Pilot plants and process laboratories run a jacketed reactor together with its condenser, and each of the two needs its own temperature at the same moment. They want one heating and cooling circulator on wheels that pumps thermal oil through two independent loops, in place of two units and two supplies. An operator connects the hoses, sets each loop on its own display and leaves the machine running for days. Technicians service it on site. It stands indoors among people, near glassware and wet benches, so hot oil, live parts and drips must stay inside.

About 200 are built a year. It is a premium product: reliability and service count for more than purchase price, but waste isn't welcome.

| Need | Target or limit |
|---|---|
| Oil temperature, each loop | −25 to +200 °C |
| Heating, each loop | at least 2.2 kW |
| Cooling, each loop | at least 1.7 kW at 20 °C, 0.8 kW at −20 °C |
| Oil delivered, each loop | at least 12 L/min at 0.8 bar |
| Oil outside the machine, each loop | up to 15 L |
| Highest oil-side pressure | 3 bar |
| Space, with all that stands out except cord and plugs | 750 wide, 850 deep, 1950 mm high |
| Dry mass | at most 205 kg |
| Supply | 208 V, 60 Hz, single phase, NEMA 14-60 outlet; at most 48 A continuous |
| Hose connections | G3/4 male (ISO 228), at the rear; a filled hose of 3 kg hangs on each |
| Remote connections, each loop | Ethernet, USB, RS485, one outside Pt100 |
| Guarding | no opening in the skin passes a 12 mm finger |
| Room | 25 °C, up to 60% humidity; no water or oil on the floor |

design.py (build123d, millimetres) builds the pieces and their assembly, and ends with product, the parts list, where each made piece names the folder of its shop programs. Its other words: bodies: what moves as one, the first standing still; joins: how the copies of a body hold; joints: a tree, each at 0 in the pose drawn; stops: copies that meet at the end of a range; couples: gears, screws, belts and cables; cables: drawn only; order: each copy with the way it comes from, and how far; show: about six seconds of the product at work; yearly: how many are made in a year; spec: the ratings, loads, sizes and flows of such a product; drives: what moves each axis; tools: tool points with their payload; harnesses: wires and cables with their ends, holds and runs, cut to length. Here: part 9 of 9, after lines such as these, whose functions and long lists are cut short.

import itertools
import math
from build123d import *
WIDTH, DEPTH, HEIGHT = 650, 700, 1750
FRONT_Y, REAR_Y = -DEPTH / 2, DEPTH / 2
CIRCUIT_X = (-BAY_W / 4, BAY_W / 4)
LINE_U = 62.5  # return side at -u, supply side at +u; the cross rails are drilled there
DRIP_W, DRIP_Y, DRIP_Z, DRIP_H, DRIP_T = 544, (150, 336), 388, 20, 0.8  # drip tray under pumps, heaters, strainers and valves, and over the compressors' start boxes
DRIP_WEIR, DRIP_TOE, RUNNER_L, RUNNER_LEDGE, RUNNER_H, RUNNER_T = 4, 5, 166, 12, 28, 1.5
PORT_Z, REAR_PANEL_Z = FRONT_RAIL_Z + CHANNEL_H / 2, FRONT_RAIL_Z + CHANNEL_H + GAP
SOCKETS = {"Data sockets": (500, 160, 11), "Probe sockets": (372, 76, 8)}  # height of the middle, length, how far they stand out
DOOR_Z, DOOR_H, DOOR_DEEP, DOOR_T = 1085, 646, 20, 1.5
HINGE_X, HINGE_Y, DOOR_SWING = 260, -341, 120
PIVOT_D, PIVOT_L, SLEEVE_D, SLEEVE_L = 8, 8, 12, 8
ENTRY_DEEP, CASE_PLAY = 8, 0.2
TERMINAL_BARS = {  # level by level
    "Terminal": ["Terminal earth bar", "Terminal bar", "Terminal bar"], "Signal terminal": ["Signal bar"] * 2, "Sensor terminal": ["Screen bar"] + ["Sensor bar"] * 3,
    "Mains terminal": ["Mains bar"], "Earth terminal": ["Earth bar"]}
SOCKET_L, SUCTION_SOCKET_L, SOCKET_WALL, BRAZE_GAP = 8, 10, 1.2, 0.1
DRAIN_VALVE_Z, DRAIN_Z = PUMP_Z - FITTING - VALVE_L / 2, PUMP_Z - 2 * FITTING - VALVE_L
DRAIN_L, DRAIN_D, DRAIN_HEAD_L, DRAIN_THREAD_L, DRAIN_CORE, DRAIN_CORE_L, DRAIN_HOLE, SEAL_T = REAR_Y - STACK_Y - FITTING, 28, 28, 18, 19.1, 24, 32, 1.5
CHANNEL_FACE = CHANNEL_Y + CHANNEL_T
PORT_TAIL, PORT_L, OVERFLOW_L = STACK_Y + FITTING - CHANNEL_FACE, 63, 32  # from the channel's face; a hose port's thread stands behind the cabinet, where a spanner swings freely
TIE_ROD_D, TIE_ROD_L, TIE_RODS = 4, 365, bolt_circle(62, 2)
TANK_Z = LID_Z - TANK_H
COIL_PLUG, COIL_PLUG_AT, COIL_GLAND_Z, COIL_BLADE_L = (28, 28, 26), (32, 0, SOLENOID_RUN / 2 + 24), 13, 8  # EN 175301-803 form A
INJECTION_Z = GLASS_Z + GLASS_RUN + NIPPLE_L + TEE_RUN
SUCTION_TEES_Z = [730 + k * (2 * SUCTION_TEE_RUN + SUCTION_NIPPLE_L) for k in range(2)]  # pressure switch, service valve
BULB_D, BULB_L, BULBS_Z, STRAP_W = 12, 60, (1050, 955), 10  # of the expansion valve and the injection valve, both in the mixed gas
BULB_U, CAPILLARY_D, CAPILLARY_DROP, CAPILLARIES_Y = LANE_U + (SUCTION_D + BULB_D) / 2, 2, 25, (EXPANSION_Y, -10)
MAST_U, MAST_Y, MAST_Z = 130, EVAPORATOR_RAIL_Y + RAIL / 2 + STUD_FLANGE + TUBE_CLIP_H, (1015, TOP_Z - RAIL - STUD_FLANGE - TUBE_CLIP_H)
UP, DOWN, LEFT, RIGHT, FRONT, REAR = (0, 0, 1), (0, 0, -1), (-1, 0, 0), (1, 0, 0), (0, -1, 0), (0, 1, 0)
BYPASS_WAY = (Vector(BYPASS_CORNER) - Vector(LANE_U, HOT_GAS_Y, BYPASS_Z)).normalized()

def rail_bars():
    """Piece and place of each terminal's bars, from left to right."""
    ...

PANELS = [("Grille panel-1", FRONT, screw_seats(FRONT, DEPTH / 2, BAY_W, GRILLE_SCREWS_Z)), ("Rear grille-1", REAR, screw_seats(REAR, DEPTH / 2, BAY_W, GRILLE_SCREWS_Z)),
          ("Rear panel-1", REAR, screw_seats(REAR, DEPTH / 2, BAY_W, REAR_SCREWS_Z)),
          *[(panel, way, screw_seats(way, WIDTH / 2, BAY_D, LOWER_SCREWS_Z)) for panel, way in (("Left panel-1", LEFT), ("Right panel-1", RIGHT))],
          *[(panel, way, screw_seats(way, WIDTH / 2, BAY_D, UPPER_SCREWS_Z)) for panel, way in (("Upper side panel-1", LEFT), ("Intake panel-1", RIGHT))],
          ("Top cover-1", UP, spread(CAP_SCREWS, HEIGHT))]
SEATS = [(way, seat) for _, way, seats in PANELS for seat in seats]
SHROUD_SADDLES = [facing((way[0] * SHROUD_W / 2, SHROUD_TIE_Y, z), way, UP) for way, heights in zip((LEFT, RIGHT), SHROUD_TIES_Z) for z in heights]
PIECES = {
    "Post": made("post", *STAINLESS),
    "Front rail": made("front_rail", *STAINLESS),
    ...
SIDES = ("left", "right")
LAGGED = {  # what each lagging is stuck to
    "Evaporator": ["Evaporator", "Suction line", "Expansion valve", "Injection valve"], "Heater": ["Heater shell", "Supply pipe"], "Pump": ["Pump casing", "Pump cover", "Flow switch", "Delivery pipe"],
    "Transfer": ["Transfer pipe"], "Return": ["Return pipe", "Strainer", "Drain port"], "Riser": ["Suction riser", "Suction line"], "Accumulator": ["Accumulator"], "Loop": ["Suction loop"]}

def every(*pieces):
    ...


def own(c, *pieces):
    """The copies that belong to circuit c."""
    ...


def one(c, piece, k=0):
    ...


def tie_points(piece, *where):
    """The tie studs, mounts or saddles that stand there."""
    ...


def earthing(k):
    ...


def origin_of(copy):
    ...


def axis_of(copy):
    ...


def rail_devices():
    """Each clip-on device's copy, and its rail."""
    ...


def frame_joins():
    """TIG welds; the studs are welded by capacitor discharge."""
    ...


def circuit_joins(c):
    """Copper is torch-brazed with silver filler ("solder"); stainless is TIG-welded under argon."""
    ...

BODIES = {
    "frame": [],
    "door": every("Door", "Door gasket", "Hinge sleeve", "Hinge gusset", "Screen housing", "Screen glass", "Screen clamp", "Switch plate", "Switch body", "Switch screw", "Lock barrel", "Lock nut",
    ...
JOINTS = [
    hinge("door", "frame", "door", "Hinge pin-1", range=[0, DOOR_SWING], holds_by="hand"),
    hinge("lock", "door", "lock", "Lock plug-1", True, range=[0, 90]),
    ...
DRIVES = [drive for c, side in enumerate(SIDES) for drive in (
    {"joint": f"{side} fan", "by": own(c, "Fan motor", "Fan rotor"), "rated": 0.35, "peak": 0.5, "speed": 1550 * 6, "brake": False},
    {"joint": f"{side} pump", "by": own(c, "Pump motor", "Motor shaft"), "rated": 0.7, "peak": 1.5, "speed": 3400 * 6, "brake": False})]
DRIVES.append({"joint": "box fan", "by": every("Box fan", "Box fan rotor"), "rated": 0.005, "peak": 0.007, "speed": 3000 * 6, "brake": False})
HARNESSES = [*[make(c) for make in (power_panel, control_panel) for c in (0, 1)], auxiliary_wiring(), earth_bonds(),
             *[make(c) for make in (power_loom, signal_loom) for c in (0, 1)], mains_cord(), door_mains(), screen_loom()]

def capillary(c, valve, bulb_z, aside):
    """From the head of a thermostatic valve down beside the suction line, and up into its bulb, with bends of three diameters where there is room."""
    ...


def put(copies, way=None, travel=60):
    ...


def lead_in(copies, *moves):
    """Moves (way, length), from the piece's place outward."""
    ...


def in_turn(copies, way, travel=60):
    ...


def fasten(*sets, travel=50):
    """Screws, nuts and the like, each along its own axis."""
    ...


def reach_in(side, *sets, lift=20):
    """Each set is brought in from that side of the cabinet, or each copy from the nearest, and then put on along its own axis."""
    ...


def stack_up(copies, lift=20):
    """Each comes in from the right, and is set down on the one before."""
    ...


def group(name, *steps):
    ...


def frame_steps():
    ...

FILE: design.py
def condenser_steps():
    """It slides in from the front, then sideways onto its four lines."""
    screws = every("Casing screw")
    return [
        group("condenser", put("Left end plate-1"), *in_turn(every("Fin pack"), RIGHT), put("Right end plate-1", RIGHT), put(every("Hairpin"), LEFT, 400),
              put(every("Return bend", "Coupling"), RIGHT), put("Coil foot-1", DOWN), put("Coil top-1", UP), *fasten(screws[:8]),
              group("shroud", put("Fan shroud-1"), put(every("Clinch nut", "Shroud divider"), FRONT), *fasten(every("Divider screw"))), put("@shroud", REAR), *fasten(screws[8:]),
              *fasten(tie_points("Tie saddle", "shroud"), every("Saddle screw")[:len(SHROUD_SADDLES)]),
              *[put(own(c, "Fan motor", "Fan rotor"), REAR) for c in (0, 1)], *fasten(every("Fan bolt"))),
        lead_in("@condenser", (LEFT, 26), (UP, 6), (FRONT, 300)), *fasten(every("Coil bolt")), *reach_in(None, every("Coil nut"), lift=14),
        *reach_in(FRONT, every("Coil tie"), every("Tie screw", "Tie bolt"), every("Tie nut"))]


def base_steps(c):
    """What stands on the pan, and its lines up to the shelf."""
    return [
        *reach_in(REAR, own(c, "Receiver", "Accumulator", "Compressor mount"), lift=62), *fasten(own(c, "Vessel nut", "Mount bolt"), travel=15),
        lead_in(one(c, "Compressor"), (UP, 50), (REAR, 450)), *fasten(own(c, "Mount nut"), travel=20),
        lead_in(one(c, "Suction loop"), (UP, 20), (FRONT, DEPTH)), *stack_up([one(c, piece) for piece in ("Discharge line", "Nipple", "Drier")], lift=360),
        put(one(c, "Discharge thermostat"), UP, 120),
        *stack_up([one(c, "Long nipple"), one(c, "Copper tee")]), put(one(c, "Service valve"), LEFT, 20)]


def riser_steps(c):
    """The three risers are brazed upward; the evaporator slides onto their ends."""
    def n(piece, k=0):
        return one(c, piece, k)

    side = SIDES[c]
    return [
        *in_turn([n("Suction riser"), n("Suction tee"), n("Suction nipple"), n("Suction tee", 1)], UP, 20),
        *stack_up([n("Copper tee", 2), n("Hot gas riser"), n("Copper tee", 3)]), *stack_up([n("Hot gas riser", 1), n("Solenoid valve", 1)], lift=320),
        *stack_up([n("Long nipple", 1), n("Sight glass"), n("Nipple", 1), n("Copper tee", 1), n("Long nipple", 2), n("Solenoid valve")], lift=70),
        lead_in(n("Liquid line"), (UP, 20), (LEFT, 30), (DOWN, 115), (REAR, DEPTH)),
        put([n("High pressure switch"), n("Low pressure switch"), n("Service valve", 1)], LEFT, 20),
        group(f"{side} injection", put(n("Solenoid valve", 2)), put(n("Injection bend"), REAR)), put(f"@{side} injection", RIGHT, 20),
        lead_in(n("Injection line"), (FRONT, 12), (LEFT, 12), (UP, HEIGHT - INJECTION_Z + 20)),
        group(f"{side} suction", put(n("Suction line")), *in_turn(own(c, "Valve bulb"), DOWN, 400), *in_turn([n("Suction tee", 2), n("Suction nipple", 1)], REAR, 20),
              *in_turn([n("Injection nipple"), n("Injection valve")], RIGHT, 20)), lead_in(f"@{side} suction", (UP, 20), (LEFT, 20), (UP, HEIGHT - SUCTION_TEES_Z[-1])),
        lead_in(f"{side.title()} hot gas line-1", (RIGHT, 12), (UP, 30), (RIGHT, WIDTH)),
        lead_in(f"{side.title()} condensate line-1", *([(RIGHT, 17), (REAR, 70), (RIGHT, WIDTH)] if c else [(RIGHT, 19), (FRONT, DEPTH)])),
        group(f"{side} feed", put(n("Expansion valve")), *in_turn([n("Nipple", 2), n("Copper tee", 4), n("Nipple", 3)], REAR)), put(f"@{side} feed", UP, 20),
        group(f"{side} bypass", put(n("Bypass regulator")), put(n("Nipple", 4), DOWN), put(n("Bypass line"), tuple(BYPASS_WAY))), lead_in(f"@{side} bypass", (UP, 45), (REAR, DEPTH)),
        group(f"{side} bracket", put(n("Evaporator bracket")), put(own(c, "Tray nut"), FRONT)), lead_in(f"@{side} bracket", (UP, 1), (REAR, 60), (UP, 110), (REAR, DEPTH)),
        *fasten(own(c, "Bracket bolt"), own(c, "Bracket nut")),
        group(f"{side} tray", put(n("Evaporator tray")), *fasten(own(c, "Tray side")), put(n("Downpipe"), DOWN)),
        lead_in(f"@{side} tray", (REAR, 100), (UP, HEIGHT - DRIP_Z)), *reach_in(UP, own(c, "Tray screw"), lift=100),
        group(f"{side} evaporator", put(n("Evaporator")), put(own(c, "Evaporator spacer"), FRONT)), lead_in(f"@{side} evaporator", (REAR, 60), (UP, 60), (REAR, DEPTH)),
        *fasten(own(c, "Evaporator nut"), travel=15)]


def pump_steps(c):
    def n(piece, k=0):
        return one(c, piece, k)

    side = SIDES[c]
    return [
        group(f"{side} inner rotor", put(n("Rotor hub")), *in_turn([n("Inner magnets"), n("Rotor sleeve")], FRONT)),
        group(f"{side} impeller", put(n("Impeller")), put(n("Impeller shroud"), REAR)),
        group(f"{side} cartridge", put(n("Pump cover")), *[put(n(piece, k), way) for k, way in enumerate((FRONT, REAR)) for piece in ("Tolerance ring", "Pump bush")],
              put(n("Pump shaft"), REAR, 100), *fasten(own(c, "Thrust washer")), put(own(c, "Shaft key"), UP, 80),
              put(f"@{side} inner rotor", FRONT), put(f"@{side} impeller", REAR), *fasten(own(c, "Shaft nut")),
              *in_turn([n("Shell gasket"), n("Containment shell"), n("Shell ring")], FRONT), *fasten(own(c, "Shell screw"), travel=70)),
        group(f"{side} outer rotor", put(n("Magnet cup")), put(n("Outer magnets"), REAR)),
        group(f"{side} casing", put(n("Pump casing")), put(n("Wear ring"), FRONT)),
        group(f"{side} lantern", put(n("Lantern")), put(n("Flange seal"), FRONT), put(n("Lantern seal"), REAR)),
        group(f"{side} pump", put(own(c, "Pump motor", "Motor shaft")), put(n("Motor key"), UP), put(f"@{side} lantern", REAR), *fasten(own(c, "Lantern screw"), travel=100),
              put(f"@{side} outer rotor", REAR, 100), *fasten([n("Set screw")], own(c, "Lantern plug")), put(f"@{side} cartridge", REAR), put(n("Casing gasket"), REAR), put(f"@{side} casing", REAR),
              *reach_in(UP, own(c, "Casing bolt")[:3], lift=35), *reach_in(DOWN, own(c, "Casing bolt")[3:], lift=35)),
        lead_in(f"@{side} pump", (UP, 5), (REAR, 460)), *reach_in(REAR, own(c, "Motor bolt"), lift=54),
        *[lead_in(own(c, "Motor nut")[k::2], (UP, 12), (REAR, 20), (way, 16), (REAR, DEPTH)) for k, way in enumerate((LEFT, RIGHT))]]


def oil_steps(c):
    """Tank and heater are welded aside; the pipes between them are butt-welded in place."""
    def n(piece, k=0):
        return one(c, piece, k)

    side = SIDES[c]
    return [
        *[lead_in(n(pipe), (REAR, SUCTION_SOCKET_L + 2), (UP, 60)) for pipe in ("Delivery pipe", "Transfer pipe")], *in_turn([n("Flow switch"), n("Expansion joint", 1)], REAR),
        group(f"{side} heater", put(n("Heater shell")), put(n("Heater flange"), DOWN), put([n("Weld stub"), n("Sensor boss", 6)], FRONT), put(n("Sensor boss", 5), REAR),
              *in_turn([n("Heater cap"), n("Supply pipe")], UP)),
        lead_in(f"@{side} heater", (DOWN, 50), (REAR, 200)), put(own(c, "Insulating spacer"), REAR), *fasten(own(c, "Heater bolt")), *reach_in(REAR, own(c, "Heater nut"), lift=12),
        *in_turn([n("Weld tee"), n("Weld stub", 2), n("Strainer"), n("Expansion joint")], REAR), put([n("Valve body"), n("Valve ball")], REAR), *in_turn([n("Weld elbow"), n("Drain port")], REAR),
        put(n("Return pipe"), UP), put(own(c, "Weld cross") + [n("Weld elbow", 1)], UP), put(own(c, "Sensor boss")[:2], FRONT, 20), put(own(c, "Hose port"), REAR),
        group(f"{side} tank", put(n("Tank trough")), put([n("Weld stub", 1), n("Vent nozzle")], DOWN), put(n("Standpipe"), UP), put([n("Sensor boss", 2), n("Sensor boss", 3)], REAR),
              put(n("Sensor boss", 7), FRONT), *fasten(own(c, "Tank end")), put(n("Tank lid"), UP), put(own(c, "Tank neck"), UP), put(n("Filler well"), UP),
              put(tie_points("Tie stud", "tank")[2 * c:2 * c + 2], FRONT)),
        lead_in(f"@{side} tank", (DOWN, 95), (REAR, 360)), *fasten(own(c, "Tank bolt")), *reach_in(None, own(c, "Tank nut")),
        lead_in([n("Expansion pipe"), n("Overflow pipe"), n("Vent pipe")], (FRONT, 25), (RIGHT if c else LEFT, WIDTH)),
        put(n("Weld tee", 1), REAR), put(n("Sensor boss", 4), FRONT, 20), put([n("Valve body", 1), n("Valve ball", 1)], REAR)]


def outfit_steps(c):
    """What the torch must not reach."""
    def n(piece, k=0):
        return one(c, piece, k)

    side = SIDES[c]
    sensors = [f"{side} {use} sensor" for use in ("pressure", "limit", "return", "supply", "tank")]
    return [
        group(f"{side} bundle", put(n("Element flange")), put(own(c, "Tie rod"), UP), *in_turn(own(c, "Heater baffle"), UP, TIE_ROD_L), put(own(c, "Heating element"), UP, 420),
              *in_turn(earthing(3 + c)[:2], DOWN), put(n("Heater gasket"), UP, 420)),
        put(f"@{side} bundle", DOWN, 400), *reach_in(REAR, own(c, "Flange bolt"), lift=75),
        *fasten([n("Sealing ring"), n("Drain seal")], own(c, "Heater drain", "Drain plug"), travel=20),
        *[group(name, put(sensor), put(seal, REAR)) for name, sensor, seal in zip(sensors, own(c, "Pressure transmitter", "Limit sensor", "Line sensor", "Tank thermostat"), own(c, "Sealing ring")[1:])],
        put(f"@{sensors[0]}", FRONT, 20), put(f"@{sensors[1]}", FRONT, 36), put(f"@{sensors[4]}", FRONT),
        *[lead_in(f"@{name}", (FRONT, 50), (way, 30), (UP, 135), (REAR, DEPTH)) for name, way in zip(sensors[2:], (LEFT, RIGHT))],
        put(own(c, "Port insulator"), REAR, 80), *fasten(own(c, "Insulator screw"), own(c, "Port collar"), own(c, "Port circlip"), travel=60),
        put(own(c, "Filler cap", "Float switch"), UP, 180), put(n("Level gauge"), REAR), *fasten(own(c, "Gauge bolt")),
        lead_in(own(c, "Solenoid coil")[:2], (RIGHT, 46), (UP, 25), (RIGHT if c else REAR, DEPTH)), put(n("Solenoid coil", 2), UP, 46),
        *[{"put": own(c, f"{part} lagging"), "in_place": "wound"} for part in LAGGED if part != "Heater"]]


def clip_steps():
    """The clips are bent open to go round the lines."""
    return [put(every("Line hanger"), DOWN, 50), lead_in(every("Riser stay"), (UP, 2), (LEFT, 30), (REAR, DEPTH)), *fasten(every("Stay screw"), travel=20),
            *opened(every("Clip liner"), every("Line clip")),
            *reach_in(REAR, [screw for c in (0, 1) for screw in own(c, "Clip screw")[:2]], lift=42), *fasten([screw for c in (0, 1) for screw in own(c, "Clip screw")[2:]], travel=20),
            *fasten(every("Clip nut"))]


def opened(*sets):
    return [{**put(copies), "in_place": "opened"} for copies in sets]


def loom_clip(*numbers):
    return opened(*[[f"{piece}-{k}" for k in numbers] for piece in ("Loom clip liner", "Loom clip")])


def lacing_steps():
    """What the looms are tied to goes in when the brazing is done."""
    return [put(every("Loom grommet"), UP, 15), *reach_in(REAR, tie_points("Tie saddle", "shelf"), every("Saddle screw")[len(SHROUD_SADDLES):], lift=28),
            *[lead_in(tube, (UP, 20), (LEFT, 12), (REAR, DEPTH)) for tube in every("Lacing tube")], *opened(every("Tube clip")[:2]), *fasten(every("Loom screw")[2:]),
            *reach_in(REAR, every("Lacing post"), lift=40), *fasten(every("Post screw"))]


def electrical_steps():
    """The plate is wired on the bench, before it goes into the box."""
    screws = every("Rail screw")
    stops = every("End stop")
    bars = {name: iter(every(name)) for name in dict(rail_bars())}
    devices = [[copy, *[next(bars[bar]) for bar in TERMINAL_BARS.get(copy.rpartition("-")[0], ())]] for copy, _ in rail_devices() if copy not in stops]
    return [
        group("switch plate", put("Mounting plate-1"), put(every("Board standoff"), REAR), put(every("Device rail", "Terminal rail"), FRONT), *fasten(screws[:8], travel=80),
              *[put(sum(devices[k::2], []), FRONT) for k in (0, 1)], put(stops[::2], LEFT), put(stops[1::2], RIGHT), put(every("Busbar comb", "Busbar cover"), UP, 2 * ENTRY_DEEP),
              *fasten(every("Busbar screw")), put(every("Wire duct", "Side duct", "Relay sink") + tie_points("Tie saddle", "plate"), FRONT), *fasten(screws[8:], travel=80),
              put(every("Heater relay", "Controller board"), FRONT), *fasten(every("Relay screw", "Board screw"))),
        group("box", put("Electrical box-1"), put(every("Panel boss")[len(SEATS):], FRONT, 160), put(every("Door switch nut", "Box fan nut"), LEFT),
              *[put(stud, [-v for v in axis_of(stud)]) for stud in every("Bracket stud")],
              *reach_in(FRONT, earthing(1)[:1], [earthing(1)[1], *every("Entry plate")]),
              put("@switch plate", FRONT, 200), *fasten(every("Plate screw"), travel=160),
              *reach_in(FRONT, tie_points("Tie mount", "box"), lift=10), put("Door switch-1", FRONT), *reach_in(FRONT, every("Door switch screw"), lift=40), *reach_in(FRONT, every("Loom bracket"), every("Loom nut")[:2]),
              *reach_in(FRONT, ["Box gland-2"], lift=10), put("Box gland nut-2", RIGHT)),
        lead_in("@box", (FRONT, 300)), put(every("Box shim"), REAR), *reach_in(FRONT, every("Box bolt"), lift=90), *reach_in(FRONT, every("Box nut"), lift=18),
        *reach_in(FRONT, ["Cable gland-1", "Data gland-1", "Box gland-1"], lift=110), *reach_in(FRONT, every("Gland nut")[:2] + ["Box gland nut-1"]),
        put("Intake duct-1", RIGHT, 100), put(every("Box fan", "Box fan rotor"), RIGHT, 100), *fasten(every("Box fan screw"), travel=100)]


def wiring_steps():
    """The looms are laid with all panels off and before the door is hung. Each hood is threaded on its cable, and goes up when the elements are connected; plugs and clips come last."""
    nuts = every("Mast nut")
    return [
        lead_in(every("Lacing mast"), (REAR, 35), (UP, HEIGHT - MAST_Z[0])), *opened(every("Tube clip")[2:]), lead_in(nuts[::2], (REAR, 15), (DOWN, 100), (REAR, DEPTH)),
        *fasten(nuts[1::2], tie_points("Tie mount", "post", "side rail"), travel=15), lead_in(tie_points("Tie mount", "tank"), (FRONT, 75), (UP, HEIGHT - TANK_Z)),
        *reach_in(FRONT, tie_points("Tie mount", "box rail", "evaporator rail"), lift=115),
        *in_turn(earthing(1)[2:], UP, 30), *[lead_in(copy, (REAR, 30), (DOWN, 60), (FRONT, DEPTH)) for copy in earthing(2)[2:]],
        *[step for c, side in enumerate(SIDES) for step in (
            *in_turn(earthing(3 + c)[2:], DOWN, 30), group(f"{side} hood", put(one(c, "Terminal hood")), put(one(c, "Hood gland"), DOWN), put(one(c, "Hood gland nut"), UP, 70)),
            *in_turn([one(c, "Hood gasket"), f"@{side} hood"], DOWN), *reach_in(REAR, own(c, "Hood screw"), lift=75),
            {"put": own(c, "Heater lagging"), "in_place": "wound"}, put(own(c, "Port lagging"), REAR))],
        *[lead_in(copy, (axis_of(copy), lift), (RIGHT, 30)) for piece, lift in (("Coil plug", COIL_BLADE_L + 1), ("Plug screw", 32)) for copy in every(piece)],
        *loom_clip(1, 2, 5, 6), *fasten(every("Loom screw")[:2], travel=20), *reach_in(FRONT, every("Loom nut")[4:], lift=50), *reach_in(FRONT, every("Data gland insert"), lift=90),
        put(every("Duct cover", "Side duct cover"), FRONT, 100)]


def door_steps():
    clamps = every("Screen clamp")
    return [
        group("door", put("Door-1"), put(every("Hinge sleeve", "Tongue stud") + every("Loom stud")[:2] + tie_points("Tie stud", "door"), REAR), put(every("Hinge gusset"), REAR),
              *in_turn(earthing(0), REAR), put(every("Door gasket") + tie_points("Tie mount", "door"), REAR), put("Switch tongue-1", REAR), *loom_clip(3, 4), *fasten(every("Tongue nut") + every("Loom nut")[2:4]),
              *[put(own(c, "Screen housing", "Screen glass"), FRONT) for c in (0, 1)], put(clamps[:2] + clamps[4:6], DOWN, 6), put(clamps[2:4] + clamps[6:], UP, 6),
              put("Switch body-1", REAR), put("Switch plate-1", FRONT), *fasten(every("Switch screw")), put("Switch knob-1", FRONT),
              put(["Lock barrel-1", "Lock plug-1"], FRONT), *in_turn(every("Lock nut", "Lock cam", "Cam screw"), REAR), put("Key-1", FRONT),
              {"put": ["Key ring-1"], "in_place": "opened"}, {"put": ["Key-2"], "along": "Key ring-1"}),
        {**lead_in("@door", (UP, PIVOT_L + 0.5), (FRONT, 100)), "turn": {"at": [HINGE_X, HINGE_Y, DOOR_Z], "axis": UP, "angle": 10}},  # hung ajar, and swung shut
        group("upper hinge", put("Hinge leaf-1"), put("Hinge pin-2", DOWN)), put("@upper hinge", UP), *fasten(every("Leaf nut"))]


def skin_steps():
    return [group("tray", put("Drip tray-1"), *fasten(every("Tray end"))), lead_in("@tray", (UP, DRIP_TOE + 1), (REAR, 250)), *fasten(every("Valve lever"), every("Lever nut")),
            group("intake", put("Intake panel-1"), put("Intake gasket-1", LEFT), put("Intake filter-1", RIGHT)),
            *[put("@intake" if panel == "Intake panel-1" else panel, way) for panel, way, _ in PANELS], put(every(*SOCKETS), LEFT), *fasten(every("Panel screw", "Socket screw"))]


ORDER = [*frame_steps(), *base_steps(0), *base_steps(1), group("shelf", put("Shelf-1"), put(every("Clip stud"), FRONT)), lead_in("@shelf", (UP, 90), (REAR, 480)),
         *fasten(every("Shelf bolt")), *reach_in(REAR, every("Shelf nut")),
         *riser_steps(0), *riser_steps(1), *condenser_steps(), *clip_steps(), *lacing_steps(), *pump_steps(0), *pump_steps(1),
         *reach_in(REAR, every("Shelf gland"), lift=10), *reach_in(REAR, every("Shelf gland nut"), lift=40), *oil_steps(0), *oil_steps(1), *outfit_steps(0), *outfit_steps(1),
         *electrical_steps(), *wiring_steps(), *door_steps(), *skin_steps(), put("Mains plug-1", RIGHT)]

RUNNING = {"box fan": 6 * 360, **{f"{side} {rotor}": turns * 360 for side in SIDES for rotor, turns in (("fan", 3), ("pump", 6))}}
VENTS_OPEN, VENTS_SHUT = ({f"{side} vent": angle for side in SIDES} for angle in (90, 0))

product = {
    "name": "Dual-circuit heating and cooling circulator",
    "yearly": 200,
    "pieces": PIECES,
    "bodies": BODIES,
    "joins": frame_joins() + circuit_joins(0) + circuit_joins(1),
    "joints": JOINTS,
    "stops": [{"joint": "door", "at": DOOR_SWING, "between": ["Door-1", "Post-2"]}],
    # the magnets carry each impeller round at its motor's speed, through the containment shell
    "couples": [{"follows": f"{side} impeller", "drive": f"{side} pump", "ratio": 1, "between": own(c, "Inner magnets", "Outer magnets")} for c, side in enumerate(SIDES)],
    "drives": DRIVES,
    "tools": [{"on": port, "at": list(origin_of(port)), "payload_kg": 3} for c in (0, 1) for port in own(c, "Hose port")[:2]],  # a filled, insulated hose hangs on each

    # Mains: 208 V 60 Hz, rated 50 A, 44 A with all loads on (9.1 kVA). A 90 C cord 3 x 16 mm2 runs from the 60 A plug through the rear gland to the 76 A terminals; 16 mm2 goes on to the
    #   63 A main switch on the door, and back to the C60 main breaker and its 63 A busbar. Door, box and frame are earthed with 16 mm2, each on a welded stud; heaters, motors and the box's fan by their cables.
    # Control: 24 V 6.25 A from the rail supply, whose minus is earthed, behind a C4 breaker that also feeds the box's fan (0.1 A); each board draws 2.1 A with all its loads on, each limiter 0.1 A.
    #   Each board is fed through its own contact of the door switch, so that opening the door drops all six contactors. Feeds are 0.75 mm2, all other control wires 0.5.
    # Each circuit, in its power loom: heater 12 A (C16 with 30 mA trip, first contactor, solid state relay, silicone cable 3 x 2.5); compressor 7 A and fan 0.5 A (overload K10, second contactor,
    #   3 x 1.5 and 3 x 1); pump 2 A (overload K3 and the motor's own protector, third contactor, 3 x 1). The lowest level of a load's or sensor's terminal is earth, and takes the screen.
    # Each circuit, in its signal loom: three solenoid coils, 24 V 0.4 A (outputs of the board); return and supply Pt100, float switch and 4-20 mA pressure transmitter (inputs of the board);
    #   limit Pt100 (limiter); flow switch; both pressure switches; discharge and tank thermostats. The outside Pt100 and the screen are in the screen and socket loom.
    # The heater contactor's coil is wired behind float switch, tank thermostat, flow switch, the pump contactor's third pole and the limiter; the compressor's behind both pressure switches
    #   and the discharge thermostat. The board only reads these chains.
    "harnesses": [harness.listed() for harness in HARNESSES],
    "cables": [capillary(c, *line) for c in (0, 1) for line in zip(("Expansion valve", "Injection valve"), BULBS_Z, CAPILLARIES_Y)],
    "order": ORDER,
    "show": [{"move": {"lock": 90, "key ring": -90, "main switch": 90, **VENTS_OPEN}, "seconds": 0.6}, {"move": {**RUNNING, **VENTS_SHUT}, "seconds": 2.5, "steady": True},
             {"move": {"lock": 0, "key ring": 0, "main switch": 0}, "seconds": 0.6}, {"move": {"door": 110}, "seconds": 1.5}, {"move": {"door": 0}, "seconds": 1.2}],
    "spec": {
        "size": [WIDTH, DEPTH, HEIGHT],
        "grams": 205000,
        "volts": 208,
        "watts": 8400,
        "hot": {copy: celsius for piece, celsius in (("Heater shell", 200), ("Heating element", 260)) for copy in every(piece)},
        "flows": [{"of": "thermal oil", "bar": 1, "in": [x - LINE_U, CHANNEL_FACE + PORT_L - 5, PORT_Z], "bore": 12, **way} for x, side in zip(CIRCUIT_X, SIDES) for way in (
            {"out": [x + LINE_U, CHANNEL_FACE + PORT_L - 5, PORT_Z]},
            {"out": [x - LINE_U, REAR_Y - DRAIN_CORE_L, DRAIN_Z], "open": {f"{side} drain": 90}, "shut": {f"{side} drain": 0}})],
        "loads": [{"in": copy, "bar": 3} for copy in every("Heater shell", "Pump casing", "Containment shell")] + [{"in": copy, "bar": 28} for copy in every("Discharge line")],
        "mates": [[port, "G3/4 male"] for port in every("Hose port", "Overflow port")] + [[port, "G1/2 port"] for port in every("Drain port")] + [["Tank neck-1", "G1 port"], ["Lantern-1", "IEC 63 B14 input"]],
    },
}
